**Background**

A rental firm supplies drones to survey and inspection crews. Its units change hands every week, travel in vans and are set up by people who did not pack them. It needs an electric quadcopter drone that carries a stabilised mapping camera or another payload.

**Goals**

- Carry 3 kg of payload, with a take-off mass of 13 kg at most.
- Hover for 0.9 h without payload, at a mean draw of 860 W.
- Aim the camera anywhere from level to straight down, and keep it 40 mm clear of the ground at any angle when parked.
- Pack, unpack and change payload or batteries by hand, without tools.
- Change batteries without restarting the aircraft.
- Survive a 3 g landing at full load.

**Constraints**

- Ready to fly, it fits on a 1.5 m square pad, propellers turning.
- Packed for transport, its body lies in a case with a clear floor of 500 x 450 mm. Whatever comes off has pockets of its own.
- Outdoor use, IP43, -20 to 45 °C.
- 22.8 V nominal supply, to suit the firm's chargers.
- The firm's camera has a body of 100 x 74 x 42.5 mm, M3 sockets in its base and a 12 V supply. It weighs 413 g with its lens, whose hood is 78 mm across.
- 300 aircraft a year, at a factory cost of EUR 8,000 or less without the camera.
- The maker has machining, sheet-metal, moulding and assembly shops. It buys castings, forgings, extrusions, composites, rubber, printed parts, circuit boards, motors and standard parts from outside.

---

## What 3 kg and 3 g mean for each arm and leg

I allow 8.5 kg for the aircraft with batteries, so it takes off at 11.5 kg. Each rotor then hovers at 11.5 x 9.81 / 4 = 28 N. For gusts I want nearly twice that, 55 N. A 3 g landing puts 11.5 x 9.81 x 3 / 2 = 170 N on each leg.

## Staying up 0.9 h over a 1.5 m pad

At a given thrust, hover power falls as the disc grows. I scale the whole layout with the disc:

| Propeller | Hover draw | Time on 800 Wh | Width over discs | Verdict |
|---|---|---|---|---|
| 457 mm | 1,060 W | 0.75 h | 1,085 mm | too short a flight |
| 565 mm | 860 W | 0.93 h | 1,340 mm | chosen |
| 660 mm | 740 W | 1.08 h | 1,565 mm | off the pad |

Two 22.8 V, 22 Ah packs hold 2 x 22.8 x 22 = 1,003 Wh. I count on 800 Wh, so that a fifth is left to land on; 0.9 h takes 774 Wh. Packs of 17 Ah would hold 775 Wh and land empty. A third one would add reserve, but also 2.08 kg, and 13.6 kg breaks the mass limit. So each pack holds 22 Ah in the same 2.08 kg. That is 241 Wh/kg, and takes semi-solid cells. Such cells may cost more and give less peak current: I ask for 120 A, as much as the plug bears, and a bench test has to show it.

Each propeller sits directly on a flat outrunner. Loaded hover needs 0.8 N m against 0.9 N m lasting. The 55 N peak needs 1.6 N m against 1.7 N m; that 6% rests on an estimated blade torque, which the bench has to measure. At 0.04 N m per ampere that peak draws 40 A, and the speed controllers are rated 60 A. Two 686 bearings carry each rotor.

## Getting four arms into the case

Plug-off arms would pack smallest, but they mean twelve motor contacts to mate at every set-up and four loose pieces to lose. I hinge the arms instead. The front ones fold aft and the rear ones forward, 118° each.

Folded, the tubes lie over each other, so the front roots stand 34 mm higher. With every motor on top, the rear blades would lie about 38 to 55 mm above the middle of the rear tubes, where the front tubes take up 21 to 47 mm. So the rear motors hang upside down.

## Locking arms that strangers unfold

At peak thrust the joint sees 55 N x 327 mm = 18 N m. The butting faces bear at their edge and the far hinge bush pulls, 23 mm apart: 780 N, or 22 MPa on a 6 x 6 mm bush rated 50 MPa. The 25 x 23 mm carbon tube sees 36 MPa at the sleeve's mouth (55 N x 281 mm / 435 mm³).

A threaded collar would need several turns on each arm, and a loose one looks like a tight one. I use two catches. A spring leaf clicks over a pin as the arm opens. A quarter-turn lever then draws the arm tight with 200 N and stops 8° past dead centre. About 45 mm from the hinge pin, that is 9 N m, against 1.6 N m of rotor torque and 55 N x sin 3° x 327 mm = 0.9 N m from the pods' cant.

The same bracket serves all four corners, turned over at two of them. This serves the cost aim.

## Two packs, one always live

The packs slide in from the tail, one on each flank, and feed the bus through separate ideal diodes. Either side carries the 60 A of a loaded hover alone, so one can be changed while the other keeps the aircraft awake.

## Standing clear and landing hard

The camera's pitch and roll axes cross 142 mm above the ground, and camera and lens stay within 99 mm of that point, even slid fully forward in the cradle. The legs plug into flank sockets, each with a spring pin and a thumb lever. They splay 23°, so a level landing bends the plain 22 x 20 mm tube with 66 N x 296 mm, or 59 MPa. A landing on a skid's end also bends it fore and aft, with up to 170 N x 206 mm = 35 N m, or about 100 MPa by itself and 115 MPa with the splay's bending. Its top is built up to a 2.5 mm wall where the socket grips. Two aluminium bridges carry the moment from socket to socket and spare the moulded chassis.

## Hanging 3 kg without shaking it

Four silicone dampers carry the payload. Landing pulls 3 x 9.81 x 3 / 4 = 22 N on each if the payload hangs centrally, and they are rated 30 N. A wire lanyard backs them up. The mount slides on two rails and latches at four places 25 mm apart, to balance different payloads. A dovetail with a wedge lever and a sprung pin releases the payload by hand.

The camera turns on three direct-drive motors of 0.07 N m lasting torque. Slots in its cradle balance it in pitch: 5 mm off centre costs 0.413 x 9.81 x 0.005 = 0.02 N m. Weight does not turn the yaw axis while the aircraft is level.

## Shedding heat but not letting rain in

The speed controllers lose about 27 W. They sit on a plate in the belly, with fins and a sealed blower outside. I estimate 35 K of rise, so 80 °C on the hottest day. That burns a hand changing payloads, so the belly is moulded with a grille of thin bars under the fins, 6 or 7 mm apart. It keeps fingers off and clears the sliding mount by 1 mm; how far it chokes the air has to be tested. A small fan behind a rain louvre cools the avionics, and its air leaves through meshes in the belly that also drain it. The lid closes on foam cord.

## What the main pieces are made of

A milled aluminium chassis would avoid a mould, but every one would spend hours on the machine. With 300 chassis and 2,400 blades a year, moulding wins on cost.

| Pieces | Material | Process | What it asks of the shape |
|---|---|---|---|
| Chassis, belly, pods, sockets, tees | PA6-GF30 | injection moulded | draft, even walls, side holes drilled later |
| Blades | PA6-GF30 | injection moulded | parting that follows the twist |
| Upper body, nose, lid | ASA | injection moulded | 2 mm walls, no liquid thread lock |
| Hinge brackets, sleeves, hubs, dovetail | aluminium 6061-T6 | milled, anodised | few set-ups |
| Arm locks; leg bridges | aluminium 7075-T6 | milled; laser cut | flat blanks |
| Damper plates, roll arm, cradle | aluminium 5052-H32 | laser cut, bent | one thickness each |
| Heat sink | aluminium 6063-T6 | extruded, sawn | constant section |
| Arm latch | spring steel 301 | laser cut, bent | flat spring |
| Hinge and catch pins | stainless steel 303 | turned | bar stock |

Motors, controllers, packs, carbon tubes, dampers, autopilot, radio and sensors are bought.

## Leads through joints that turn

Three phase leads per motor run inside the tube and cross the hinge over round-mouthed liners. A loop in the body gives the length that folding draws. Camera leads pass through the gimbal's hollow shafts and twist there. A slip ring serves yaw, and an end stop keeps the roll leads from winding up.

## Building it and opening it again

1. Inserts, hinge brackets, leg bridges and sockets go on the chassis, then the power board.
2. Arms are built aside with their motors, then pinned, latched and locked.
3. The upper body goes on, and the pack leads are screwed to the power board from below.
4. Autopilot, belly, nose, electronics shelf and lid follow.
5. Mount, legs, propellers, packs and payload come last.

For service the belly and shelf leads are long enough to unplug with either part held 100 mm away.

## Check against the brief

| Target | Verdict |
|---|---|
| 3 kg payload, 13 kg take-off | met by the mass budget, 11.5 kg |
| 0.9 h at 860 W | to be tested; by my sums it takes 774 of 1,003 Wh and leaves 23% |
| Camera level to straight down | met, 30° up to 90° down |
| 40 mm ground clearance | met, at least 142 - 99 = 43 mm |
| No tools | met for arms, legs, packs and payload |
| Pack change without restart | to be tested |
| 3 g landing | to be tested; I estimate up to 80 MPa in the leg sockets, where moist PA6-GF30 bears about 100 MPa at room temperature and less at 45 °C; not met by the dampers if the payload hangs off centre |
| 1.5 m pad | met, about 1,340 x 1,130 mm |
| 500 x 450 mm case floor | to be tested; 444 x 360 mm over pods and motors, but the folded blades must also find room beside the leg sockets |
| IP43, -20 to 45 °C | to be tested |
| 22.8 V supply | met, both packs are 22.8 V nominal |
| The firm's camera | met, two M3 screws hold its base and the gimbal feeds it 12 V |
| EUR 8,000 | not costed; served by moulded shells and blades, and one bracket for four corners; made and bought pieces, moulds and assembly must be added up before release |

Weak spots that remain for now:

- A cautious estimate gives 47 to 53 N of peak thrust, not 55 N. That is 1.7 to 1.9 times the take-off weight. The blades need more pitch or chord, and the motors the torque to turn them; a bench test must then settle it.
- Full peak current, 170 A, loads each pack's screw terminals to their 85 A rating. A fuller pack gives more than half and can overheat its own; a much fuller one gives nearly all, too much for its 120 A plug as well. So the autopilot must refuse to take off on packs that differ by more than 0.2 V at rest, a setting still to be made. At an estimated 0.01 ohm a pack, that gap shifts 0.2 / 0.01 / 2 = 10 A, and the fuller pack gives 95 A. The terminals miss this by 10 A. They need a higher rating, set by measuring the share at that gap, and may take more room on the board.
- The power board's converter ratings still need checking against data sheets.
- A 3 kg payload whose centre lies more than about 10 mm off the mount's middle can load a damper past its 30 N in a 3 g landing. The dampers need a higher rating, worked out for the most lopsided payload; stiffer ones may pass more shake to the camera.

Open points, not yet in the model below:

- Terminals of a higher rating: no release without them.
- Dampers: they hold up release for off-centre payloads.
- Blades and motors that reach 55 N.

design.py (build123d, millimetres) builds the pieces and their assembly, and ends with product, the parts list, where each made piece names the folder of its shop programs. Its other words: bodies: what moves as one, the first standing still; joins: how the copies of a body hold; joints: a tree, each at 0 in the pose drawn; stops: copies that meet at the end of a range; followers: pushed along until they touch; cables: drawn only; order: each copy with the way it comes from, and how far; show: about six seconds of the product at work; bends: pressed aside as the other moves; limbs: a latch, tab or flap that bends as part of its piece; yearly: how many are made in a year; spec: the ratings, loads, sizes and flows of such a product; drives: what moves each axis; tools: tool points with their payload; balances: it walks, flies, swims or balances. Part 1 of 5:

FILE: design.py
"""Folding quadcopter with two batteries and a three-axis camera gimbal. The nose points to -y; left is the pilot's left, +x."""
import functools
import math
from collections import namedtuple

from build123d import *


DRAFT, CORE_DRAFT = 1, 0.6
INSERT_D, PILOT_D, CLEAR_M3, CLEAR_M4, WIDE_M3 = 4, 2.3, 3.4, 4.5, 4  # wide holes where screws stand far apart in mouldings

# Arms: where each starts on the chassis, its heading from +x, and its length to the motor's axis
DIHEDRAL, CANT, FOLD = 2, 3, 118  # the pods are canted on their tubes to help the yaw
FRONT_ROOT, FRONT_HEADING, FRONT_ARM = (66, -135, 416), -24, 352
REAR_ROOT, REAR_HEADING, REAR_ARM = (62, 113, 382), 34, 309
ARM_D, ARM_BORE, TUBE_START, TUBE_PAST = 25, 23, 37, 3

# Hinge, in the arm's frame: x along the arm, +y the side to which it folds
BRACKET_L, BRACKET_H, LOCK_SIDE, FOLD_SIDE = 25, 32, -20, 23
PIN_AT, PIN_D, KNUCKLE_R, KNUCKLE_H = (BRACKET_L, 21), 6, 7, 18
BUSH_D, BUSH_L, BUSH_FLANGE = 8, 6, 1
FORK, LEAD_IN, LEAD_IN_ARC = KNUCKLE_H / 2 + BUSH_FLANGE + 0.04, 0.4, (-60, 135)  # half the fork's width; the arm slides in freely, past chamfers round the lugs
LUG_BORE, PIN_NECK, THRUST_L, SPRING_SHOULDER = 9, 5, 7, 3  # the pin's neck fills the upper lug, and a sleeve slides in the lower one
DISC_SPRING = (6.2, 12, 0.6, 0.7)  # bore, outside, thickness and fitted height; two of them, 0.95 high when free, push the sleeve up with 550 N once the pin's screw is home
HEEL, BUTT_RELIEF = 5, 0.4  # the open arm bears from this y to the knuckle, so that the lock's pull also draws the pin's play out
BRACKET_HOLES, BRACKET_SEAT, CABLE_WAY = [(y, z) for y in (-11, 11) for z in (-9.5, 9.5)], 8, 14
BRACKET_DOWELS, DOWEL_L = (-17, 17), 8  # they clock the bracket on the chassis
SLEEVE_END, SLEEVE_NOSE_R, SLEEVE_ROOT_R, SLEEVE_BORE, CROSS_SCREW_X = 71, 14.5, 24.5, 19, 45
DOG_D, LINER_L = 2, 9  # the cross screws' points; the liners in the mouths of the cable's way
LOCK_X, LOCK_SEAT, LOCK_T, LOCK_R, LOCK_TAIL = 17, -21, 12, 21, 12
LOCK_HUB_W, LOCK_HEAD_W, LOCK_HEAD_X, LOCK_TURN = 6.5, 10, 18.5, 90
CATCH_R, CATCH_D, CATCH_L, STOP_D, PRESS = 15, 6, 14, 3, 0.02  # the catch pin under the lock, and the dowels' interference
CATCH_STEM, CATCH_THROW, CATCH_SLOT, CATCH_SCREW = (7, 7.5), 0.4, (1.6, 1.5), (-15.5, 10)  # its head is off centre on its stem, to set the lock's pull; y and length of its set screw
LOCK_THROW, LOCK_PAST, LOCK_SINK = 4, 8, 3  # the lock's groove is off centre and shuts past its dead centre; its pivot's shoulder stands in the bracket
Pivot = namedtuple("Pivot", "d thread head seat")  # a shoulder screw, and the seat of its wave washer
ARM_PIVOT, SMALL_PIVOT, PIN_SCREW, PIVOT_PLAY, WAVE_GAP = Pivot(5, 4, 8, 10.4), Pivot(4, 3, 7, 9.4), Pivot(PIN_D, 4, 10, 0), 0.03, 0.6
LOCK_SHOULDER, LOCK_BREAK = 10, 0.8
LOCK_TRACK = (11, 4, 1, (70, 110))  # a curved recess beside the lock: radius, width, depth and angles
DETENT_D, DETENT_L, BALL_D, DIMPLE_D, LOCK_DETENT = 4, 4.5, 3, 2.6, (5.5, 4)  # ball plungers that click the locks home
LEAF_T, LEAF_W, LEAF_Z, LEAF_START, LEAF_SCREWS, LEAF_ROOT = 0.46, 5.4, -13.1, 3.2, (6, 11), 13.5  # the leaf that latches the open arm, beside its lock
LEAF_BEND, LEAF_R, LEAF_FLARE, LEAF_TAB, LEAF_LIFT, CLICK_X, CLICK_OUT = 33.5, 2, 35, 6, 6, 30, 1.2
NUT_PLATE_T = 4.76

# Body
DECK_Z, BROW_Z, SEAM_Z, TOP_Z = 401, 432, 507, 528
HALF_W, NOSE_Y, TAIL_Y, STEP_Y = 76.5, -159.5, 134, -112.5
CHASSIS_WALL, DECK_T, SHELL_T = 3, 2.2, 2
BELLY_Z, BILGE_Z, KEEL_SEAM_Z, KEEL_SLOPE = 355, 359.5, 369.3, 2
BELLY_SCREWS = [(50.5, -154), (71.5, -102), (71.5, 55), (30, 129)]
BELLY_NOTCHES = [(65.5, -127), (71, -77), (71, -52)]  # with the second screw, they mark the payload's four places
SPINE_SCREWS = [(20, -84), (20, 52), (20, 116)]
NOSE_SCREWS = [(30, -145)]
LID_OUTLINE = [(54, -156), (HALF_W, STEP_Y), (HALF_W, 98), (48, 136)]
LID_SCREWS = [(49, -145), (64, -77), (64, 60), (46, 116)]
LID_INSERTS = [(0, 22), (30, 22), (-30, 22), (30, -30), (-30, -30), (44, 76), (-44, 76), (44, -125), (-44, -125)]
LID_RINGS = [(0, 0), (5, 0.3), (10, 1.3), (14.5, 4), (17.8, 8.5), (19.9, 14), (TOP_Z - SEAM_Z, 20.5)]  # height, inset
LID_CORNER, LID_SEAT = 11, 3
TRAY_Z, TRAY_EDGE_Z, SPINE_W, SPINE_END, BULKHEAD_Y = 490, 496, 31, 130.2, -96
STROBE_Y, STROBE_D, STROBE_RING, STROBE_X, STROBE_SEAT = -20, 17, 24, 78.5, 6.3
USB_Y, USB_Z, USB_PITCH = 16, 501.3, 20
EYE_Z, EYE_Y, EYE_D, BEZEL_D = 466, -163, 26, 23
VENTS, VENT_D = [(-40.5, 426), (40.5, 410)], 5
KERB_T, KERB_H, BROW_KERB_H, NOSE_LAP, SHELL_PLAY = 1.3, 5, 3, 2.3, 0.15  # kerbs and laps keep the rain out, and locate the shells
FAN, FAN_Z, FAN_WAY, FAN_SCREWS, LOUVRE_T = (25, 25, 10), 477, 22, [(-10, -10), (10, 10)], 3  # it blows in at the tail
OUTLET, OUTLET_MESH, OUTLETS = (22, 14), (27, 19, 0.3), [(-43, 60), (43, 60)]  # air and water leave through the belly

# Batteries
PACK_X, PACK_W, PACK_H, PACK_FRONT, PACK_L = 58, 52, 88, -94, 228
PACK_Z = DECK_Z + PACK_H / 2
RAIL_W, RAIL_H, RAIL_END, CONTACT_PITCH, CONTACT_D, CONTACT_L = 3, 3, 100, 14, 6, 14  # the rails' ends stop the packs
RAIL_TIP, RAIL_TAPER, GROOVE_PLAY, GROOVE_MOUTH, GROOVE_FLARE = 1.4, 10, 0.25, 12, 18  # pointed rails find the packs' flared grooves
CONTACT_X, CONTACT_FLOAT, DATA_D, DATA_L, DATA_Z = PACK_X - 4, 1, 1.5, 11, 7.5  # plus is the outer contact in both bays; the data pins mate last, and wipe 4 mm
BUFFER, BUFFER_AT = (20, 20, 3), (50, 27)  # foam that holds each pack back against its lock
LATCH_X, LATCH_Z, LATCH_L, LATCH_R, LATCH_T, LATCH_STOP = 17, 449, 28, 6, 12, 9
LATCH_DETENT, BUTTON_Z = 9, 420

# Electronics
POWER_BOARD, POWER_AT, POWER_HOLES = (112, 116, 2), (0, -15, 388), [(x, y) for x in (-51, 51) for y in (-53, 53)]
CARRIER_BOARD, CARRIER_AT, CARRIER_HOLES = (52, 128, 1.6), (0, -16, 412), [(x, y) for x in (-21, 21) for y in (-47, 47)]
AUTOPILOT, AUTOPILOT_LIFT, AUTOPILOT_HOLES = (38, 38, 22), 3, [(-15, -15), (15, 15)]
SHELF, SHELF_AT, SHELF_HOLES = (92, 204, 1.52), (0, 10, 497), [(x, y) for x in (-40, 40) for y in (-64, 64)]
GNSS, GNSS_Y, RADIO, RADIO_Y, COMPUTER, COMPUTER_Y = (45, 45, 13), 74, (34, 54, 17), -34, (42, 56, 19), 34
HEAT_PLATE, HEAT_AT, HEAT_HOLES = (116, 72, 3.04), (0, 10, BELLY_Z + SHELL_T), [(x, y) for x in (-53, 53) for y in (-31, 31)]
ESC, ESC_X, ESC_PITCH, ESC_EAR = (23, 50, 10), (13.5, -13.5, 40.5, -40.5), 57, 2.5
SINK, SINK_FIN, SINK_PITCH, SINK_CROWN, SINK_RAKE = (100, 50, 1.6), 1.2, 4, (14.8, 0.2), 45  # fins: depth in the middle and its fall outward; their raked front clears the payload mount
BLOWER, BLOWER_Y, BLOWER_EAR, BLOWER_SCREWS = (50, 50, 10), 61, 5, [(-21.5, -21.5), (21.5, 21.5)]  # under a tongue of the heat plate, it blows forward along the fins
BLOWER_WAY, BLOWER_RIM = (0, 8, 5), 4  # x, y and diameter of its lead's hole; how far the tongue stands beyond it
PHASE_PLUG, PHASE_TONGUE, PHASE_Z = (20.5, 13, 5.8), (18, 5, 3.6), 7
LIDAR, LIDAR_Y, LIDAR_Z, LIDAR_DROP, LIDAR_PITCH = (26, 20, 11), 101, 366.5, 6.5, 34  # the height of its ears, and how far it hangs under them
LEAD_Y, FRONT_WAY_Y, REAR_WAY_Y = -105.5, -84, 76
TERMINAL_X, TERMINAL_THREAD, TERMINAL_Y, TERMINAL_W, TERMINAL_H = {"plus": 40, "minus": 26}, {"plus": 5, "minus": 4}, -51, 10, 7  # screw terminals for each pack's leads
TERMINAL_PINS = (1.85, 4.435)  # diameter and pitch of the holes for each terminal's nine pins, as its maker gives them
LUG_W, LUG_T, LUG_L, LUG_BARREL, PACK_LEAD_D = 10, 1.1, 16, (7.2, 8), 5  # ring lugs to DIN 46234; their barrel's diameter and length
GUARD_T, GUARD_BARRIER, GUARD_H, GUARD_PLAY = 1.5, 2, 13.5, 0.3  # a guard round each pair keeps the lugs apart, and from turning
FRONT_PLUG_X, SOCKET_H = 10, 4.2  # XT60 at the power board's edges; JST GH sockets stand on the boards
POWER_PLUGS = {"harness": (0, -24), "payload": (-11, -4), "throttles": (0, 33), "front light": (50, -36), "rear light": (36, 51), "blower": (-44, 35)}
CARRIER_PLUGS = {"harness": (0, -46), "payload": (-14, -36), "nose camera": (14, -36), "left pack": (18, -26), "front GNSS": (0, -26), "right pack": (-18, -26), "rear GNSS": (18, 26),
                 "radio": (0, 26), "USB": (-18, 26), "left strobe": (19, 36), "computer": (0, 36), "right strobe": (-19, 36), "lidar": (-7, 46), "button": (7, 46), "fan": (19, 57)}

# Motor pod, in its own frame: x along the arm from the motor's axis, z toward the motor
POD_START, POD_HALF, POD_GAP, SEAT_Z = -38, 15.5, 0.15, 17.5
TOWER_X, TOWER_END, TOWER_W, TOWER_FACE, TOWER_Z = 12, 35, 13, 10.5, -21
POD_SCREWS, POD_EAR, POD_EAR_OUT = [(x, y) for x in (-31, -5) for y in (-16.7, 16.7)], 10, 4.2
POD_RIM, POD_BLEND = (3.5, 0.8), 5  # length and height of the rim round the tube's mouth
CHEEK_END, CHEEK_R, CHEEK_SLOPE, CHEEK_CREASE = 27, 13.5, 4, ((6, 1), (27, 15))
POD_PEG_X, MOTOR_PCD, MOTOR_SCREW_Z, LEAD_X = -18, 25, 13, 20.5
LEAD_WAY, PHASE_D, PHASE_LANES = 9, 3.2, [(-1.7, 1), (0, 3.9), (1.7, 1)]  # the hole for the motor's leads, and their y and z in the tube
LIMITER_D, LIMITER_FLANGE = 4.6, (7, 0.8)  # steel sleeves carry the motor screws' preload past the nylon
LIGHT_W, LIGHT_H, LIGHT_BOARD, LIGHT_X, LED_PLACES = 14, 30, (18, 29, 1), 28, (-9.3, -3.1, 3.1, 9.3)
FIN_ROWS = [(TOWER_Z, TOWER_X, TOWER_END, TOWER_W), (-50, 11.5, 23.5, 9.6), (-72, 4.2, 14.8, 7.2), (-74.5, 4.2, 13.2, 6.2), (-75.7, 5.4, 11.7, 4.8)]  # z, x from, x to, half width
FIN_WEB = (9, 1.4)  # how far the inner edges are bevelled at the root, along and across
FIN_RAKE, FIN_WALL, CAP_H, ANTENNA = 19, 1.5, 5, (0.8, 7, 44)
FIN_DRAIN, FIN_DRAIN_X = (3, 6), 8.6  # a slot in the tip, 10 mm under the antenna; the rear pods drain by their leads' hole

# Motor and propeller
MOTOR_D, MOTOR_H, BELL_Z = 70, 22.5, 3
HUB_PCD, PIVOT_R, HUB_NECK, HUB_T, HUB_POST, ROOT_T, ROOT_R = 18, 22, 4, 3, 6, 7, 10
HUB_GAP, GATE_LAND = ROOT_T + 2, 0.15 - ROOT_R
BLADE_SLEEVE_D, BLADE_SLEEVE = 5, HUB_GAP + 2 * HUB_T  # it runs through both plates and bears the blade's pull; the screw clamps it, and not the blade
ROOT_WEB, THRUST_T, BLADE_SPRING = 2, 0.5, (11.4, 15)  # half the web between the root's grooves; a wave spring in one of them sets the friction, 0.08 N m, and leaves the root 0.5 of float
BLADE_ROWS = [  # distance from the pivot; leading and trailing edge: across, height; thickness
    (0, 8.5, -8.5, 0, 0, 6), (12, 8.7, -8.7, 0, 0, 6), (24, 11, -12.5, 0.8, -2, 5.4), (40, 14.5, -24, 2.2, -8.5, 4.6),
    (58, 16.5, -33, 3, -13, 4), (80, 17, -33.5, 3.2, -12, 3.6), (110, 16.5, -27.5, 3.2, -7.8, 3.2), (145, 15.5, -22, 3, -4.7, 2.8),
    (180, 14.5, -18, 2.8, -2.8, 2.4), (210, 13.5, -15, 2.5, -1.8, 2.1), (230, 12, -14, 2, -1.6, 1.9), (242, 5, -14.5, -0.5, -3, 1.7),
    (251, -2.5, -16.5, -4.5, -6.2, 1.5), (260, -8, -19, -10, -11, 1.3)]
BLADE_FOLD, PROP_BEARINGS = (-114, 114), (-142, -53, -46, -133)  # how far a blade folds; where each first blade points

# Landing gear, in the leg's frame: z up the leg from the skid's axis
TRACK, SPLAY, LEG_D, LEG_BORE, LEG_FOOT, LEG_TOP = 466, 23, 22, 20, 11, 381
SKID_D, SKID_BORE, SKID_L, CAP_D, CAP_L, CAP_DEPTH = 18, 16, 412, 35, 36, 28
SOCKET_MOUTH, SOCKET_D, SOCKET_WEB, SOCKET_SKIRT, BUTTON_AT, BUTTON_D = 344, 28, 367.5, 374.5, 360, 6
SOCKET_CAP, SOCKET_PLAY = 2.5, 0.3  # the barrel runs on through a notch in the belly, under the chassis's rim, and holds 37 mm of the leg
BRIDGE_Y, SOCKET_ROWS, FLANGE_T, FLANGE_W = (-20, 20), (374.5, 393), 6, 54
FLANGE_BLEND, SCREW_WELL, SOCKET_RIB = ((350, 7.5), (DECK_Z + 2, 2.7)), 10, (390, 393)  # height and rise of the blend from flange to barrel; a rib ties the lower screws
SOCKET_CORES, SOCKET_CORE_D = [(13, 358, 3.5), (16, 363, 5), (17.5, 367, 4), (16.5, 384, 3.5), (11.5, 395, 4.5)], 3.5  # y, z and depth of the blind holes in the flange's thick corners
LEG_DOUBLER, BUTTON_BOSS, BUTTON_DISH, SLIT_END_D = (17, 85), 14, 12.6, 3.5
SOCKET_HOLES = [(y, z) for y in BRIDGE_Y for z in SOCKET_ROWS]
BRIDGE_T, BRIDGE_BEAM, BRIDGE_POST, BRIDGE_Z, BRIDGE_BED = 7.94, 9, 11, 370.5, 0.15
TEE_D, TEE_L, TEE_H, TEE_SCREW, TEE_BOSS = 25, 60, 46, 27, 13.5
EAR_X, EAR_R, EAR_W, EAR_BACK, SLIT_W, SLIT_L = 18, 5, 14, 6, 2, 22
COLLAR_W, COLLAR_D, COLLAR_PLAY = 8, 26, 0.3

# Payload mount
MOUNT_Y, MOUNT_Z, MOUNT_HOLES = -102, 351, [(x, y) for x in (-20, 20) for y in (-15, 15)]
TRIM_STEP, TRIM_TRAVEL = 25, (-25, 50)  # the mount latches at four places, to balance the payload
TRIM_Y, TRIM_L = MOUNT_Y + sum(TRIM_TRAVEL) / 2, TRIM_TRAVEL[1] - TRIM_TRAVEL[0]
GUIDE_IN, GUIDE_OUT, GUIDE_L, GUIDE_T, GUIDE_LIP, GUIDE_X, GUIDE_SCREWS = 30, 44, 125, 3.7, 1.5, 39, (-56, 0, 56)
SLIDER_IN, SLIDER_OUT, SLIDER_L, SLIDER_T, INDEX_D, INDEX_DEPTH = 15, 34, 40, 3.8, 3, 3.3
PLATE_T, PLATE_ARM, PLATE_BEND, PLATE_R, PLATE_DROOP, PLATE_LEG = 3.04, 18, 40, 4, 25, 30
PLATE_WINDOW, PLATE_WAY = (0, -4, 20), (0, 19, 8)  # x, y and diameter
LANYARD_HOLE, LANYARD_R, LANYARD_SLACK, LANYARD_BOW = (0, -20, 3), 3.5, 2.5, 2  # with its bow it has 6 mm of slack
DAMPER_GAP, DAMPER_NECK, DAMPER_D, DAMPER_LIP, DAMPER_BORE = 10, 8, 15.5, (12.5, 2.2), 3.5
DAMPER_PLUG_L = 4  # a nylon plug in each neck keeps the lip from folding through its hole
LOWER_Z = MOUNT_Z - (DAMPER_GAP + PLATE_T) / math.cos(math.radians(PLATE_DROOP))
LOWER_LEG = PLATE_LEG - (DAMPER_GAP + PLATE_T) * math.tan(math.radians(PLATE_DROOP))
RECEIVER, RECEIVER_HOLES = (64, 56, 10), [(x, y) for x in (-24, 24) for y in (-20, 20)]
DOVETAIL_W, DOVETAIL_H, DOVETAIL_ANGLE, DOVETAIL_END, PLUG_Y = 40, 5, 60, 17, 22
DOVETAIL_PLAY, DOVETAIL_FLARE, DOVETAIL_NOSE = 0.3, (1.7, 4), (3.3, 7)  # play on the lever's side; lead-ins of the slot and of the tongue, across and along
CAM_AT, CAM_R, CAM_L, CAM_T = (-27.5, 3), 10.5, 22, 4.4
CAM_THROW, CAM_SPARE = 0.6, 12  # the cam is off centre, and can turn so many degrees further to take up wear
RELEASE_Y, RELEASE_Z, RELEASE_NOTCH = -12, 4, 4  # the sprung pin that clicks into the tongue
RECEIVER_Z = LOWER_Z - PLATE_T - RECEIVER[2]

# Gimbal
GIMBAL_YAW, GIMBAL_PITCH, SHOE, SHOE_FLANGE, SHOE_PLAY = 5, -5, (46, 56, 9.3), 6, 0.3
HOUSING, HOUSING_CORNER, HOUSING_SCREW = (67, 66, 36), 9, (21, 8)
HOUSING_RINGS = [(0, 0, HOUSING_CORNER), (-17, 0.3, HOUSING_CORNER), (-24, 4, 17), (-32, 5.5, 22), (-HOUSING[2], 9.5, 21)]  # height, inset, corner radius
HOUSING_WELL = (27, -26, 5)  # y, roof and diameter of the wells in its front and rear
HOUSING_Z = RECEIVER_Z - SHOE_PLAY - SHOE[2] - SHOE_FLANGE
GIMBAL_MOTOR_D, GIMBAL_MOTOR_L, GIMBAL_STATOR_L, GIMBAL_PCD = 41, 33, 18.5, 19
GIMBAL_CORE_R, GIMBAL_CORE_L, GIMBAL_GAP = 15, 26, 0.4  # the stator inside its rotor
ROLL_STOP, ROLL_LUG_R, ROLL_LUG_H, ROLL_LUG_ARC = 55, 11, 3, 20  # the roll motor's own end stop, past the controller's range, keeps the leads from winding up in its shaft
YAW_Z, AXIS_Z = HOUSING_Z - HOUSING[2] - GIMBAL_MOTOR_L, 142
YAW_ARM_W, YAW_ARM_T, YAW_ARM_BACK, YAW_ARM_BEND, YAW_ARM_END, CHANNEL = 21, 8, 89, 26, 15, (7, 4.5)
COVER_Z = (171, 206)
ROLL_Y = YAW_ARM_BACK - YAW_ARM_T - GIMBAL_MOTOR_L
ROLL_ARM_T, ROLL_ARM_H, ROLL_ARM_R, ROLL_ARM_X = 6.35, 22, 10, 62
PITCH_Y, PITCH_D, PITCH_L, PITCH_PCD, PITCH_HUB, PITCH_HUB_PCD = -24, 43, 20, 32, 20, 12
DRUM_X, DRUM_NECK, DRUM_FLOOR = 43, 26, 45
SHAFT_BORE, PITCH_CAP, PITCH_PORT, DRUM_SLOT = 6, (11, 18.5), (15.5, 5.5), (12.5, 5)  # the hollow shafts; the room under the pitch motor's cap, and its port; the leads' way out of the drum
CRADLE_T, CRADLE_X, CRADLE_Y, CRADLE_R, CRADLE_FOOT, CRADLE_TRIM = 4.76, 29.5, (-12, 24), 7.2, -32, 8  # the camera slides in two slots, to balance its lens
CRADLE_FLUTES, FLUTE_R, FLUTE_DEPTH = (-21, -15, 15, 21), 2.5, 1  # in the upright's front edge
CAMERA, CAMERA_X, CAMERA_FRONT, CAMERA_SCREWS, CAMERA_SCREW_Y = (100, 42.5, 74), -23, -28, (-24, 8), 17  # Sony ILX-LR1
LENS_D, LENS_L, HOOD_D, HOOD_L, E_MOUNT = 68, 45, 78, 22, 46.1  # Sony E mount
CAMERA_IMU, IMU_R = (12, 6.5, 3), 14  # in the pitch drum, which turns with the camera
CAMERA_SOCKETS = [(x, z) for x in (-39, 39) for z in (-30, 30)]


# ---------------------------------------------------------------- sketches and features

Bore = namedtuple("Bore", "at along d depth tap tap_depth sink ream", defaults=(0, 0, 0, 0))


def sin(angle):
    return math.sin(math.radians(angle))


def cos(angle):
    return math.cos(math.radians(angle))


def tan(angle):
    return math.tan(math.radians(angle))


def both(points):
    """Points on the left and their mirror images, once round."""
    return [*points, *((-p[0], *p[1:]) for p in reversed(points))]


def on_circle(d, count=4, start=45):
    return [(d / 2 * cos(start + 360 * k / count), d / 2 * sin(start + 360 * k / count)) for k in range(count)]


def corners(x0, x1, y0, y1):
    return [(x1, y0), (x1, y1), (x0, y1), (x0, y0)]


def inset(points, by):
    """An anticlockwise polygon with its sides moved in, all alike or each by its own amount (side k ends at point k)."""
    sides = []
    for k, b in enumerate(points):
        a = points[k - 1]
        length = math.dist(a[:2], b[:2])
        nx, ny = (b[1] - a[1]) / length, (a[0] - b[0]) / length
        sides.append((nx, ny, nx * a[0] + ny * a[1] - (by[k] if isinstance(by, list) else by)))
    return [((c * e - b * f) / (a * e - b * d), (a * f - c * d) / (a * e - b * d)) for (a, b, c), (d, e, f) in zip(sides, sides[1:] + sides[:1])]


def outline(points, radius=0, plane=Plane.XY):
    """A polygon with round corners; a third number gives a corner its own radius."""
    marks = []
    for k, point in enumerate(points):
        p, r = Vector(*point[:2]), point[2] if len(point) > 2 else radius
        a, b = ((Vector(*points[j % len(points)][:2]) - p).normalized() for j in (k - 1, k + 1))
        half = a.get_angle(b) / 2
        marks.append((p + a * (r / tan(half)), p + (a + b).normalized() * (r / sin(half) - r), p + b * (r / tan(half))) if r else (p, None, p))
    edges = []
    for (start, middle, end), following in zip(marks, marks[1:] + marks[:1]):
        if middle is not None:
            edges.append(Edge.make_three_point_arc(start, middle, end))
        if (following[0] - end).length > 1e-6:
            edges.append(Edge.make_line(end, following[0]))
    return plane.from_local_coords(Face(Wire(edges)))


def level(z):
    return Plane.XY.offset(z)


def prism(points, z0, z1, radius=0, plane=Plane.XY):
    return Solid.extrude(outline(points, radius, plane.offset(z0)), plane.z_dir * (z1 - z0))


def block(x0, x1, y0, y1, z0, z1, radius=0):
    return prism(corners(*sorted((x0, x1)), *sorted((y0, y1))), z0, z1, radius)


def tapered(points, z0, z1, radius=0, draft=DRAFT, plane=Plane.XY):
    """An anticlockwise outline at z0, drawn toward z1 and narrowing by the draft."""
    solid = Solid.extrude_taper(outline(points, radius), (0, 0, abs(z1 - z0)), draft)
    return plane.offset(z0).from_local_coords(solid if z1 > z0 else solid.mirror(Plane.XY))


def grown(opening, by):
    """The corners of an opening (x0, x1, y0, y1), further out all round."""
    return inset(corners(*opening), -by)


def rod(a, b, d):
    run = Vector(b) - Vector(a)
    return Solid.make_cylinder(d / 2, run.length, Plane(Vector(a), z_dir=run))


def peg(root, tip, d, draft=CORE_DRAFT):
    """A moulded boss or core pin, d across at its tip."""
    run = Vector(tip) - Vector(root)
    return Solid.make_cone(d / 2 + run.length * tan(draft), d / 2, run.length, Plane(Vector(root), z_dir=run))


def rib(a, b, root, tip, t):
    """A drafted rib from a to b, t thick at its root."""
    run = (Vector(*b) - Vector(*a)).normalized()
    side = Vector(run.Y, -run.X) * (t / 2)
    return tapered([(p.X, p.Y) for p in (Vector(*a) + side, Vector(*b) + side, Vector(*b) - side, Vector(*a) - side)], root, tip, draft=CORE_DRAFT)


def turned(profile, at=(0, 0, 0), along=(0, 0, 1)):
    """A profile of (radius, height) points revolved about an axis."""
    return Plane(Vector(at), z_dir=Vector(along)).from_local_coords(Solid.revolve(outline(profile, plane=Plane.XZ), 360, Axis.Z))


def bored(holes):
    """What drills, reamers, taps and countersinks take out."""
    solids = []
    for h in holes:
        r, core = (h.tap or h.ream or h.d) / 2, (h.ream or h.d) / 2
        mouth = [(h.sink / 2, -0.5), (h.sink / 2, 0), (r, h.sink / 2 - r)] if h.sink else [(r, -0.5)]
        thread = [(r, h.tap_depth), (core, h.tap_depth)] if h.tap else []
        solids.append(turned([(0, -0.5), *mouth, *thread, (core, h.depth), (0, h.depth + core / tan(59))], h.at, h.along))
    return solids


def dimple(at, along):
    """The cone in which a detent's ball rests."""
    return turned([(0, -0.5), (DIMPLE_D / 2 + 0.5, -0.5), (0, DIMPLE_D / 2)], at, along)


def spot(place, x=0, y=0, z=0):
    return tuple((place * Pos(x, y, z)).position)


def way(place, x=0, y=0, z=0):
    return tuple(Vector(spot(place, x, y, z)) - place.position)


def facing(at, z_dir):
    """A place whose z axis points along z_dir: a screw's head lies on that side."""
    return Plane(Vector(at), z_dir=Vector(z_dir)).location


UP, DOWN, FORE, AFT, LEFT, RIGHT = (0, 0, 1), (0, 0, -1), (0, -1, 0), (0, 1, 0), (1, 0, 0), (-1, 0, 0)
SIDE, FRONT = Plane.YZ, Plane.XZ  # sketches of (y, z) drawn toward +x, and of (x, z) drawn toward -y
OVER = Rot(180, 0, 0)

# ---------------------------------------------------------------- where the links stand

# Front left, front right, rear left, rear right
ARMS = [Pos(side * x, y, z) * Rot(0, 0, 90 - side * (90 - heading)) * Rot(0, -DIHEDRAL, 0)
        for (x, y, z), heading in ((FRONT_ROOT, FRONT_HEADING), (REAR_ROOT, REAR_HEADING)) for side in (1, -1)]
HANDS = (1, -1, -1, 1)  # +1: the arm folds anticlockwise and its propeller turns clockwise, seen from above
HINGES = [arm if hand > 0 else arm * OVER for arm, hand in zip(ARMS, HANDS)]
PINS = [arm * Pos(PIN_AT[0], hand * PIN_AT[1], 0) for arm, hand in zip(ARMS, HANDS)]
LOCKS = [hinge * Pos(LOCK_X, LOCK_SEAT, 0) * Rot(90, 0, 0) for hinge in HINGES]
LEAVES = [hinge * Pos(0, LOCK_SEAT, LEAF_Z) * Rot(90, 0, 0) for hinge in HINGES]
TUBE_PLACES = [arm * Rot(turn - hand * CANT, 0, 0) for arm, hand, turn in zip(ARMS, HANDS, (0, 0, 180, 180))]
PODS = [tube * Pos(length, 0, 0) for tube, length in zip(TUBE_PLACES, (FRONT_ARM, FRONT_ARM, REAR_ARM, REAR_ARM))]
MOTORS = [pod * Pos(0, 0, SEAT_Z) for pod in PODS]
ROTORS = [motor * Rot(0, 0, up * (bearing - math.degrees(math.atan2(*way(motor, x=1)[1::-1])))) for motor, bearing, up in zip(MOTORS, PROP_BEARINGS, (1, 1, -1, -1))]
HUBS = [rotor * Pos(0, 0, MOTOR_H) for rotor in ROTORS]
PIVOTS = [hub * Rot(0, 0, turn) * Pos(PIVOT_R, 0, HUB_NECK + HUB_T + HUB_GAP / 2) for hub in HUBS for turn in (0, 180)]
BLADES = PIVOTS[:4] + [pivot * OVER for pivot in PIVOTS[4:]]
LEG = Pos(TRACK / 2, 0, CAP_D / 2) * Rot(0, -SPLAY, 0)
FLANKS = [Pos(0, 0, 0), Rot(0, 0, 180)]
LEGS = [flank * LEG for flank in FLANKS]
TEES = [LEGS[0], LEGS[1] * Rot(0, 0, 180)]
FLANK_WALL = Pos(HALF_W, 0, DECK_Z) * Rot(0, -DIHEDRAL, 0) * Pos(0, 0, -DECK_Z)
KEEL_SEAM = Plane((0, 0, KEEL_SEAM_Z), x_dir=LEFT, z_dir=(0, sin(KEEL_SLOPE), cos(KEEL_SLOPE)))
BULKHEAD = Pos(0, BULKHEAD_Y, TRAY_Z) * Rot(-CORE_DRAFT, 0, 0) * Pos(0, 0, PACK_Z - TRAY_Z)
SPINE_TAIL = Pos(0, SPINE_END, TRAY_Z) * Rot(-CORE_DRAFT, 0, 0) * Pos(0, 0, -TRAY_Z)
LATCH_PLATE = SPINE_TAIL * Pos(0, 0, LATCH_Z) * Rot(-90, 0, 0)
LATCHES = [LATCH_PLATE * Pos(side * LATCH_X, 0, NUT_PLATE_T) * Rot(0, 0, 90 - side * 90) for side in (1, -1)]
FAN_AT = SPINE_TAIL * Pos(0, 0, FAN_Z) * Rot(-90, 0, 0)
STROBES = [facing((side * STROBE_X, STROBE_Y, SEAM_Z), (side, 0, 0)) for side in (1, -1)]
RECEIVER_AT = Pos(0, MOUNT_Y, RECEIVER_Z)
CAM_PLACE = RECEIVER_AT * Pos(*CAM_AT, DOVETAIL_H) * OVER
HOUSING_AT = Pos(0, MOUNT_Y, HOUSING_Z)
GIMBAL = Pos(0, MOUNT_Y, 0) * Rot(0, 0, GIMBAL_YAW)
ROLL_AT = GIMBAL * Pos(0, YAW_ARM_BACK - YAW_ARM_T, AXIS_Z) * Rot(90, 0, 0)
PITCH_AT = GIMBAL * Pos(ROLL_ARM_X, PITCH_Y, AXIS_Z) * Rot(0, 90, 0)
TILT = GIMBAL * Pos(0, PITCH_Y, AXIS_Z) * Rot(GIMBAL_PITCH, 0, 0)
CAMERA_AT = TILT * Pos(CAMERA_X, CAMERA_FRONT - PITCH_Y, 0)


# ---------------------------------------------------------------- chassis and belly

def hinge_wall(root, heading, x=None, y=None):
    """The point at that x or y, at the deck's height, of the wall on which an arm stands."""
    reach = root[0] * cos(heading) + root[1] * sin(heading) + (root[2] - DECK_Z) * tan(DIHEDRAL)
    return (x, (reach - x * cos(heading)) / sin(heading)) if y is None else ((reach - y * sin(heading)) / cos(heading), y)


HULL = both([hinge_wall(FRONT_ROOT, FRONT_HEADING, y=NOSE_Y), hinge_wall(FRONT_ROOT, FRONT_HEADING, x=HALF_W),
             hinge_wall(REAR_ROOT, REAR_HEADING, x=HALF_W), hinge_wall(REAR_ROOT, REAR_HEADING, y=TAIL_Y)])


def hull(z, wall=0):
    return inset(HULL, (z - DECK_Z) * tan(DIHEDRAL) + wall / cos(DIHEDRAL))


def keel_z(y):
    return KEEL_SEAM_Z - y * tan(KEEL_SLOPE)


def chassis_skin(wall=0, deck=0):
    """The chassis as one solid or, with a wall, the room in it."""
    step = STEP_Y - deck
    with BuildPart() as skin:
        add(tapered(hull(BELLY_Z - wall, wall), BELLY_Z - wall, BROW_Z - deck, 5 - wall / 2, DIHEDRAL))
        add(prism([(step, DECK_Z - deck), (TAIL_Y + 9, DECK_Z - deck), (TAIL_Y + 9, BROW_Z + 9), (step - 40 * tan(CORE_DRAFT), BROW_Z + 9)], -90, 90, plane=SIDE), mode=Mode.SUBTRACT)
    return skin.part


def below_keel():
    return prism(corners(-300, 300, -300, 300), -100, 0, plane=KEEL_SEAM)


def battery_rail(x, root, tip):
    """Pointed at the tail, where the pack meets it."""
    side = [(RAIL_W / 2, PACK_FRONT + 4), (RAIL_W / 2, RAIL_END - RAIL_TAPER), (RAIL_TIP / 2, RAIL_END)]
    return tapered([(x + across, y) for across, y in both(side)], root, tip, draft=CORE_DRAFT)


def brow_kerb():
    """It stands inside the nose's front and cheeks, and is broken for the lugs and the belly screws' bosses."""
    top, inside = BROW_Z + BROW_KERB_H, SHELL_T + 2 * SHELL_PLAY
    with BuildPart() as kerb:
        add(prism(inset(hull(BROW_Z), inside), BROW_Z, top, 2))
        add([prism(inset(hull(BROW_Z), inside + KERB_T), BROW_Z, top, 1), block(-99, 99, STEP_Y - 1, 200, BROW_Z, top)], mode=Mode.SUBTRACT)
        add([*(block(x - 5.2, x + 5.2, NOSE_Y, y, BROW_Z, top) for x, y in both(NOSE_SCREWS)), *(block(x - 3, x + 3, NOSE_Y, y + 3, BROW_Z, top) for x, y in both(BELLY_SCREWS[:1]))], mode=Mode.SUBTRACT)
    return kerb.part


def chassis_moulding():
    under, brow = DECK_Z - DECK_T, BROW_Z - DECK_T
    with BuildPart() as chassis:
        add(chassis_skin())
        add(chassis_skin(CHASSIS_WALL, DECK_T), mode=Mode.SUBTRACT)
        # Ribs under the deck, deepest where the rear arms pull; they leave room for the leg bridges
        for y, depth in ((-30, 8), (30, 8), (86, 13)):
            add(rib((-HALF_W + 2, y), (HALF_W - 2, y), under + 0.5, under - depth, 2.2))
        for x in (-32, 32):
            add([rib((x, start), (x, end), under + 0.5, under - 7, 2) for start, end in ((STEP_Y - 1, -30), (30, TAIL_Y - 2))])
        add(rib((0, NOSE_Y + 2.5), (0, STEP_Y - 1.5), brow + 0.5, DECK_Z + 2, 2))
        # Bosses for belly, upper body, nose and power board
        for x, y in both(BELLY_SCREWS):
            add(peg((x, y, (brow if y < STEP_Y else under) + 0.5), (x, y, BELLY_Z + 5), 7.6))
        for (x, y), z in [(p, under) for p in both(SPINE_SCREWS)] + [(p, brow) for p in both(NOSE_SCREWS)]:
            add(peg((x, y, z + 0.5), (x, y, z - 6.5), 8))
        for x, y in POWER_HOLES:
            x, y = x, y + POWER_AT[1]
            add(peg((x, y, under + 0.5), (x, y, POWER_AT[2]), 6.4))
            add(peg((x, y, POWER_AT[2]), (x, y, under), PILOT_D - 0.1), mode=Mode.SUBTRACT)
        add(below_keel(), mode=Mode.SUBTRACT)
        for x, y in both(BELLY_SCREWS):
            web, top = keel_z(y) + (24 if y < STEP_Y else 15), BROW_Z if y < STEP_Y else DECK_Z
            add([rod((x, y, BELLY_Z), (x, y, keel_z(y) + 7.2), INSERT_D), peg((x, y, keel_z(y) + 7), (x, y, web), 3.5), peg((x, y, top), (x, y, web + 2), 3.6)], mode=Mode.SUBTRACT)
        for (x, y), z in [(p, DECK_Z) for p in both(SPINE_SCREWS)] + [(p, BROW_Z) for p in both(NOSE_SCREWS)]:
            add(rod((x, y, z), (x, y, z - 7.2), INSERT_D), mode=Mode.SUBTRACT)
        # Battery rails; cable ways with kerbs, which also locate the upper body
        add([brow_kerb(), *(battery_rail(x, DECK_Z, DECK_Z + RAIL_H) for x in (-PACK_X, PACK_X))])
        for opening in DECK_WAYS:
            add(tapered(grown(opening, KERB_T), DECK_Z, DECK_Z + KERB_H, WAY_R + KERB_T, CORE_DRAFT))
            add([block(*opening, under - 1, DECK_Z, WAY_R), tapered(grown(opening, 0.1), DECK_Z + KERB_H, DECK_Z, WAY_R + 0.1, CORE_DRAFT)], mode=Mode.SUBTRACT)
        # The sprue's stub, cut level with the kerb; room for the gate marks of upper body and nose
        add(peg((*CHASSIS_GATE[:2], BROW_Z), CHASSIS_GATE, 4.2))
        add([rod(gate, Vector(gate) - Vector(0, 0, 0.5), d) for gate, d in ((SPINE_GATE, 7), (NOSE_GATE, 4))], mode=Mode.SUBTRACT)
    return chassis.part


CHASSIS_GATE, SPINE_GATE, NOSE_GATE = (0, STEP_Y - 10, BROW_Z + BROW_KERB_H), (0, 10, DECK_Z), (0, hull(BROW_Z)[0][1] + SHELL_T / 2, BROW_Z)
WAY_R, DECK_WAYS = 3, [(-13, 13, FRONT_WAY_Y - 9, FRONT_WAY_Y + 9), (-8, 8, REAR_WAY_Y - 4, REAR_WAY_Y + 4),
                       *((x - 11.5, x + 11.5, LEAD_Y - 4, LEAD_Y + 4) for x in (-CONTACT_X, CONTACT_X))]
VENT_HOLES = [Bore((x, hull(z)[0][1], z), AFT, VENT_D, 3.5) for x, z in VENTS]
CHASSIS_HOLES = [
    *(Bore(spot(arm, 0, y, z), way(arm, x=-1), CLEAR_M4, 4) for arm in ARMS for y, z in BRACKET_HOLES),
    *(Bore(spot(arm, 0, y), way(arm, x=-1), d, 4) for arm in ARMS for y, d in ((0, CABLE_WAY), *((y, STOP_D) for y in BRACKET_DOWELS))),
    *(Bore(spot(flank * FLANK_WALL, 0, y, z), way(flank * FLANK_WALL, x=-1), CLEAR_M3, 4) for flank in FLANKS for y, z in SOCKET_HOLES),
    *VENT_HOLES]


def make_chassis():
    with BuildPart() as chassis:
        add(chassis_moulding())
        add(bored(CHASSIS_HOLES), mode=Mode.SUBTRACT)
    return chassis.part


@functools.cache
def belly_skin(wall=0):
    """Floor, bilge and rim. The insets run nose, front corner, flank, rear corner, tail and back along the other side."""
    rim = [(x, y / cos(KEEL_SLOPE)) for x, y in (hull(keel_z(p[1]), wall * 1.2)[k] for k, p in enumerate(HULL))]
    rings = [(BELLY_Z + wall, (7, 10, 13, 28, 44), 0.45), (BILGE_Z + 0.7 * wall, (3, 4, 5.4, 8, 9), 0.9)]
    faces = [outline(inset(hull(BELLY_Z + 15), [d + share * wall for d in (*by, *by[3:0:-1])]), 6 - wall / 2, level(z)) for z, by, share in rings]
    return Solid.make_loft([face.outer_wire() for face in (*faces, outline(rim, 4.5 - wall / 2, KEEL_SEAM))], ruled=True)


def belly_pocket(x, y, half, top, radius):
    """A pocket that is open to the flank, the nose or the tail."""
    return tapered(corners(-half, 12, -half, half), BELLY_Z - 1, top, radius, CORE_DRAFT, Plane((x, y, 0), x_dir=(x, 0, 0) if abs(x) > 60 else (0, y, 0), z_dir=UP))


BELLY_POCKETS = [*((x, y, keel_z(y) - 2.5) for x, y in both(BELLY_SCREWS)), *((x, y, BILGE_Z + 2.5) for x, y in both(BELLY_NOTCHES))]  # x, y and height of the roof
SLOT_W, SLOT_ENDS, SLOT_SEAL = 8, [MOUNT_Y + PLATE_WAY[1] + end for end in TRIM_TRAVEL], (9, 89, 1)  # the payload cable slides between two rubber lips
GUIDE_HOLES = [(x, TRIM_Y + y) for x in (-GUIDE_X, GUIDE_X) for y in GUIDE_SCREWS]


def with_tongue(size, by, rim):
    """A rectangle about the heat plate's middle, larger by so much, and a tongue round the blower."""
    x, y, half = size[0] / 2 + by, size[1] / 2 + by, BLOWER[0] / 2 + rim
    return both([(x, -y), (x, y), (half, y), (half, BLOWER_Y - HEAT_AT[1] + BLOWER[1] / 2 + rim)])

GRILLE_X, GRILLE_W, GRILLE_TIES = (-50, -43, *range(-36, 37, 6), 43, 50), 1.8, (11, 32.5)  # the bars' places and width; where the ties start


def fin_grille():
    """Bars along the heat sink's fins, 1 mm below them, and two ties. They keep fingers off the hot fins, and follow their raked front to clear the payload mount."""
    front, rear, top, foot = HEAT_AT[1] - SINK[1] / 2, HEAT_AT[1] + SINK[1] / 2, BELLY_Z + 1.5, BELLY_Z + 0.3
    rake = HEAT_AT[2] + front  # y + z on the fins' front
    tip = lambda x: HEAT_AT[2] - SINK_CROWN[0] + SINK_CROWN[1] * abs(x)
    bars = []
    for x in GRILLE_X:
        high, low = tip(x) - 1, tip(x) - 2.5
        end = top if abs(x) > BLOWER[0] / 2 else HEAT_AT[2] - BLOWER[2] - 0.5  # the middle bars end under the blower
        side = [(front - 3, top), (front - 1.3, top), (rake - 1.4 - high, high), (rear + 1.3, high), (rear + 1.1, end), (rear + 3.3, end),
                (rear + 3.1, low), (rake - 3.1 - low, low), (rake - 3.1 - foot, foot), (front - 3, foot)]
        bars.append(prism(side, x - 2, x + 2, plane=SIDE) & tapered(corners(x - GRILLE_W / 2, x + GRILLE_W / 2, front - 9, rear + 9), top + 0.5, tip(0) - 5, draft=CORE_DRAFT))
    tie = [(x, tip(x) - deep) for deep, run in ((1.25, (-50, 0, 50)), (3, (50, 0, -50))) for x in run]
    return bars + [prism(tie, -y - 2, -y, plane=FRONT) for y in GRILLE_TIES]


def make_belly():
    floor = BELLY_Z + SHELL_T
    with BuildPart() as belly:
        add(belly_skin())
        add(belly_skin(SHELL_T), mode=Mode.SUBTRACT)
        # Screw pockets and notches, open to the outside
        with BuildPart():
            add([belly_pocket(x, y, 5.6, top + 2.2 + 9 * (top > BILGE_Z + 2.5), 5) for x, y, top in BELLY_POCKETS])
            add(belly_skin(0.6), mode=Mode.INTERSECT)
        # Bosses and ribs over the payload rails, bosses for the lidar
        add([*(peg((x, y, floor - 0.5), (x, y, floor + 6.5), 7.6) for x, y in GUIDE_HOLES), *(peg((x, LIDAR_Y, floor + 0.6), (x, LIDAR_Y, LIDAR_Z), 6) for x in (-LIDAR_PITCH / 2, LIDAR_PITCH / 2))])
        add([rib((x, TRIM_Y + GUIDE_SCREWS[0]), (x, TRIM_Y + GUIDE_SCREWS[-1]), floor - 0.5, floor + 4.5, 1.6) for x in (-GUIDE_X, GUIDE_X)])
        add([*(belly_pocket(x, y, 3.5, top, 3.2) for x, y, top in BELLY_POCKETS), *(rod((x, y, BELLY_Z), (x, y, BELLY_Z + 7), INSERT_D) for x, y in GUIDE_HOLES)], mode=Mode.SUBTRACT)
        # Screw holes, windows of heat sink, blower and lidar, air outlets, the legs' notches and the payload cable's slot
        add([*(rod((x, y, BELLY_Z), (x, y, BELLY_Z + 25), WIDE_M3) for x, y in both(BELLY_SCREWS)), *(rod((x, y + HEAT_AT[1], BELLY_Z), (x, y + HEAT_AT[1], floor), CLEAR_M3) for x, y in HEAT_HOLES),
             *(rod((x, LIDAR_Y, LIDAR_Z - 8), (x, LIDAR_Y, LIDAR_Z), PILOT_D) for x in (-LIDAR_PITCH / 2, LIDAR_PITCH / 2)),
             Pos(*HEAT_AT[:2]) * prism(with_tongue(SINK, 1, 1), BELLY_Z, floor, 2), block(-11, 11, LIDAR_Y - 7, LIDAR_Y + 7, BELLY_Z, floor + 3, 4),
             *(Pos(x, y) * prism(centred(OUTLET), BELLY_Z, floor, 4) for x, y in OUTLETS),
             *(flank * socket_barrel(SOCKET_PLAY) for flank in FLANKS), block(-SLOT_W / 2, SLOT_W / 2, SLOT_ENDS[0] - SLOT_W / 2, SLOT_ENDS[1] + SLOT_W / 2, BELLY_Z, floor, SLOT_W / 2 - 0.1)], mode=Mode.SUBTRACT)
        add(fin_grille())
    return belly.part


def flat_plate(points, thickness, radius, holes):
    """A flat piece on z = 0, with its drilled holes."""
    with BuildPart() as plate:
        extrude(outline(points, radius), thickness, dir=UP)
        add(bored(holes), mode=Mode.SUBTRACT)
    return plate.part


def centred(size):
    return corners(-size[0] / 2, size[0] / 2, -size[1] / 2, size[1] / 2)


def tapped(points, t, d=3):
    """Holes tapped through a plate t thick."""
    return [Bore((x, y, t), DOWN, {2.5: 2.05, 3: 2.5, 4: 3.3}[d], t + 3, d, t + 1.6) for x, y in points]


HINGE_PLATE, LATCH_PLATE_SIZE, LOCK_NUT_PLATE, LOCK_NUT_WINDOW = (31, 27), (60, 30), (49, 27), (26, 13)
HINGE_PLATE_HOLES = tapped(BRACKET_HOLES, NUT_PLATE_T, 4)
BRIDGE_HOLES = [Bore(spot(flank * FLANK_WALL, -CHASSIS_WALL - BRIDGE_BED, 0, z), way(flank * FLANK_WALL, x=-1), 2.5, 9, 3, 7.3) for flank in FLANKS for z in SOCKET_ROWS]
LATCH_PINS = both([(LATCH_X + LATCH_STOP, LATCH_R + STOP_D / 2), (LATCH_X - LATCH_R - STOP_D / 2, -LATCH_STOP)])
LATCH_PLATE_SCREWS = both([(20, -9), (20, 9)])
LATCH_PLATE_SINKS = [Bore((x, y, NUT_PLATE_T), DOWN, CLEAR_M3, 8, sink=6.8) for x, y in LATCH_PLATE_SCREWS]
LATCH_PLATE_HOLES = [*tapped(both([(LATCH_X, 0)]), NUT_PLATE_T), *LATCH_PLATE_SINKS,
                     *(Bore((x, y, NUT_PLATE_T), DOWN, d - 0.2, 8, ream=d - PRESS) for d, places in ((STOP_D, LATCH_PINS), (DETENT_D, both([(LATCH_X + LATCH_DETENT, 0)]))) for x, y in places)]
LOCK_NUT_HOLES = tapped(LATCH_PLATE_SCREWS, NUT_PLATE_T)
BLOWER_AT = Pos(0, BLOWER_Y, HEAT_AT[2])
HEAT_PLATE_HOLES = [*tapped(HEAT_HOLES, HEAT_PLATE[2]), Bore((BLOWER_WAY[0], BLOWER_WAY[1] + BLOWER_Y - HEAT_AT[1], HEAT_PLATE[2]), DOWN, BLOWER_WAY[2], 5),
                    *tapped([*((x, y * ESC_PITCH / 2) for x in ESC_X for y in (-1, 1)), *((x, y + BLOWER_Y - HEAT_AT[1]) for x, y in BLOWER_SCREWS)], HEAT_PLATE[2], 2.5)]
MODULE_SCREWS = {"gnss": [(x * 17, y * GNSS_Y) for y in (-1, 1) for x in (-1, 1)],
                 "radio": [(x * 12, RADIO_Y + 11 + x * 11) for x in (-1, 1)], "computer": [(x * 16, COMPUTER_Y - 11 + x * 11) for x in (-1, 1)]}
SHELF_WAY, SHELF_WAY_X = 12, (-24, 24)
SHELF_CUTS = [*((x, y, CLEAR_M3) for x, y in SHELF_HOLES), *((x, y, 2.9) for holes in MODULE_SCREWS.values() for x, y in holes), *((x, 0, SHELF_WAY) for x in SHELF_WAY_X)]


def make_hinge_nut_plate():
    with BuildPart() as plate:
        add(flat_plate(centred(HINGE_PLATE), NUT_PLATE_T, 3, HINGE_PLATE_HOLES))
        Cylinder(CABLE_WAY / 2 + 1, 3 * NUT_PLATE_T, mode=Mode.SUBTRACT)
    return plate.part


def bridge_outline():
    """As (x, z): a beam under the deck, with a post behind each leg socket."""
    top = DECK_Z - DECK_T
    foot, head = (hull(z, CHASSIS_WALL + BRIDGE_BED)[2][0] for z in (BRIDGE_Z, top))
    return outline(both([(foot - BRIDGE_POST, top - BRIDGE_BEAM, 6), (foot - BRIDGE_POST, BRIDGE_Z, 2), (foot, BRIDGE_Z, 0.5), (head, top, 0.5)]))


def make_leg_bridge():
    """Two of them carry the legs' moment from socket to socket. Each is bedded in epoxy, which takes up the moulding's scatter."""
    with BuildPart() as bridge:
        extrude(FRONT.from_local_coords(bridge_outline()), BRIDGE_T / 2, both=True)
        add(bored(BRIDGE_HOLES), mode=Mode.SUBTRACT)
    return bridge.part


def make_lock_nut_plate():
    with BuildPart() as plate:
        add(flat_plate(centred(LOCK_NUT_PLATE), NUT_PLATE_T, 3, LOCK_NUT_HOLES))
        extrude(outline(centred(LOCK_NUT_WINDOW), 4), NUT_PLATE_T, dir=UP, mode=Mode.SUBTRACT)
    return plate.part


def make_battery_lock_plate():
    return flat_plate(centred(LATCH_PLATE_SIZE), NUT_PLATE_T, 4, LATCH_PLATE_HOLES)


def make_heat_plate():
    return flat_plate(with_tongue(HEAT_PLATE, 0, BLOWER_RIM), HEAT_PLATE[2], 5, HEAT_PLATE_HOLES)


def sink_profile():
    """As (x, z): the base's top lies at z = 0, and the fins hang from it."""
    points = [(SINK[0] / 2, -SINK[2]), (SINK[0] / 2, 0), (-SINK[0] / 2, 0), (-SINK[0] / 2, -SINK[2])]
    for x in range((SINK_PITCH - SINK[0]) // 2, SINK[0] // 2, SINK_PITCH):
        tip = SINK_CROWN[1] * abs(x) - SINK_CROWN[0]
        points += [(x - SINK_FIN / 2, -SINK[2]), (x - SINK_FIN / 2, tip), (x + SINK_FIN / 2, tip), (x + SINK_FIN / 2, -SINK[2])]
    return points


def make_heat_sink():
    """Bonded under the heat plate, with 0.023 m2. In a loaded hover the blower's 5 m/s keep it within an estimated 35 K at the speed controllers' 27 W, not counting the belly's grille; how far that chokes the blower's air and the wind of forward flight has to be tested."""
    front, deep = -SINK[1] / 2, SINK_CROWN[0] + 1
    with BuildPart() as sink:
        extrude(outline(sink_profile(), plane=FRONT), SINK[1] / 2, both=True)
        add(prism([(front, 0), (front, -deep), (front + deep * tan(SINK_RAKE), -deep)], -SINK[0], SINK[0], plane=SIDE), mode=Mode.SUBTRACT)
    return sink.part


GUARD_PITCH, GUARD_BACK = TERMINAL_X["plus"] - TERMINAL_X["minus"], TERMINAL_W / 2 + GUARD_PLAY + GUARD_T


def make_terminal_guard():
    """It drops over a pack's two terminals. Each lug lies in a trough of its own, with a barrier between plus and minus."""
    half, window = GUARD_PITCH / 2 + GUARD_BACK, TERMINAL_W + 2 * GUARD_PLAY
    with BuildPart() as guard:
        add(tapered(corners(-half, half, -LUG_L, GUARD_BACK), 0, GUARD_H, 1, CORE_DRAFT))
        for side in (1, -1):
            trough = corners(*sorted((side * (GUARD_BARRIER / 2 - 0.1), side * (half - GUARD_T + 0.1))), -LUG_L - 5, GUARD_BACK - GUARD_T + 0.1)
            add([tapered(trough, GUARD_H, GUARD_T, 0.4, CORE_DRAFT), Pos(side * GUARD_PITCH / 2, 0) * prism(centred((window - 0.2, window - 0.2)), 0, GUARD_T + 1)], mode=Mode.SUBTRACT)
    return guard.part


def make_avionics_shelf():  # heat spreader and the receivers' ground plane
    with BuildPart() as shelf:
        extrude(outline(centred(SHELF), 14), SHELF[2], dir=UP)
        add([rod((x, y, 0), (x, y, SHELF[2]), d) for x, y, d in SHELF_CUTS], mode=Mode.SUBTRACT)
    return shelf.part


# ---------------------------------------------------------------- upper body, nose and lid

@functools.cache
def upper_skin(wall=0):
    """The tray under the lid, the spine between the batteries and the bulkhead in front of them. With a wall: the room, open to the top and the front."""
    front, floor = STEP_Y - 50, TRAY_Z + wall
    plan = both([(HALF_W, front), *LID_OUTLINE[2:]])
    rings = [outline(inset(plan, by), LID_CORNER - wall, level(z)) for z, by in ((floor, 6 + 0.4 * wall), (TRAY_Z + 2.2 + 0.7 * wall, 2.2 + 0.7 * wall), (TRAY_EDGE_Z + 0.4 * wall, 0.2 + wall), (SEAM_Z, wall))]
    foot = both([(HALF_W - 0.4, front, 0), (HALF_W - 0.4, STEP_Y + 4, 3), (HALF_W - 9, BULKHEAD_Y, 5), (SPINE_W, BULKHEAD_Y, 3), (SPINE_W, SPINE_END, 4)])
    radii = [p[2] and p[2] + (wall if abs(p[0]) == SPINE_W and p[1] < 0 else -wall / 2) for p in foot]
    with BuildPart() as skin:
        loft(rings[:3])  # the tray's lower edge rolls under
        loft(rings[2:], ruled=True)
        top = TRAY_EDGE_Z + 2
        add(tapered([(*p, r) for p, r in zip(inset(foot, wall - (top - TRAY_Z) * tan(CORE_DRAFT)), radii)], top, DECK_Z + wall, draft=CORE_DRAFT))
        if not wall:
            add(block(-90, 90, front - 9, STEP_Y, DECK_Z - 1, SEAM_Z + 1), mode=Mode.SUBTRACT)
    return skin.part


def strobe_rings(side, wall):
    """Half rings round the strobes, above (1) or below (-1) the seam, with the seats that tie them to the wall; and their openings."""
    half, r, seat = block(-99, 99, -99, 99, SEAM_Z, SEAM_Z + side * 30), STROBE_RING / 2 - (side < 0), STROBE_X - STROBE_SEAT
    rings = [turned([(0, -STROBE_SEAT + 0.5), (r, -STROBE_SEAT + 0.5), (r, -2), (STROBE_D / 2 + 1.5, 0), (0, 0)], spot(s), way(s, z=1)) & half for s in STROBES]
    seats = [tapered(corners(*sorted((x * (seat - 0.2), x * 90)), STROBE_Y - r - 0.5, STROBE_Y + r + 0.5), SEAM_Z + side * 19, SEAM_Z, draft=CORE_DRAFT) & wall for x in (1, -1)]
    return rings + seats, [rod(spot(s, z=-8), spot(s, z=1), STROBE_D + 0.2) for s in STROBES]


USB_FACE = -HALF_W - 0.6
USB_SIDE = Plane((USB_FACE, USB_Y, USB_Z), x_dir=FORE, z_dir=RIGHT)
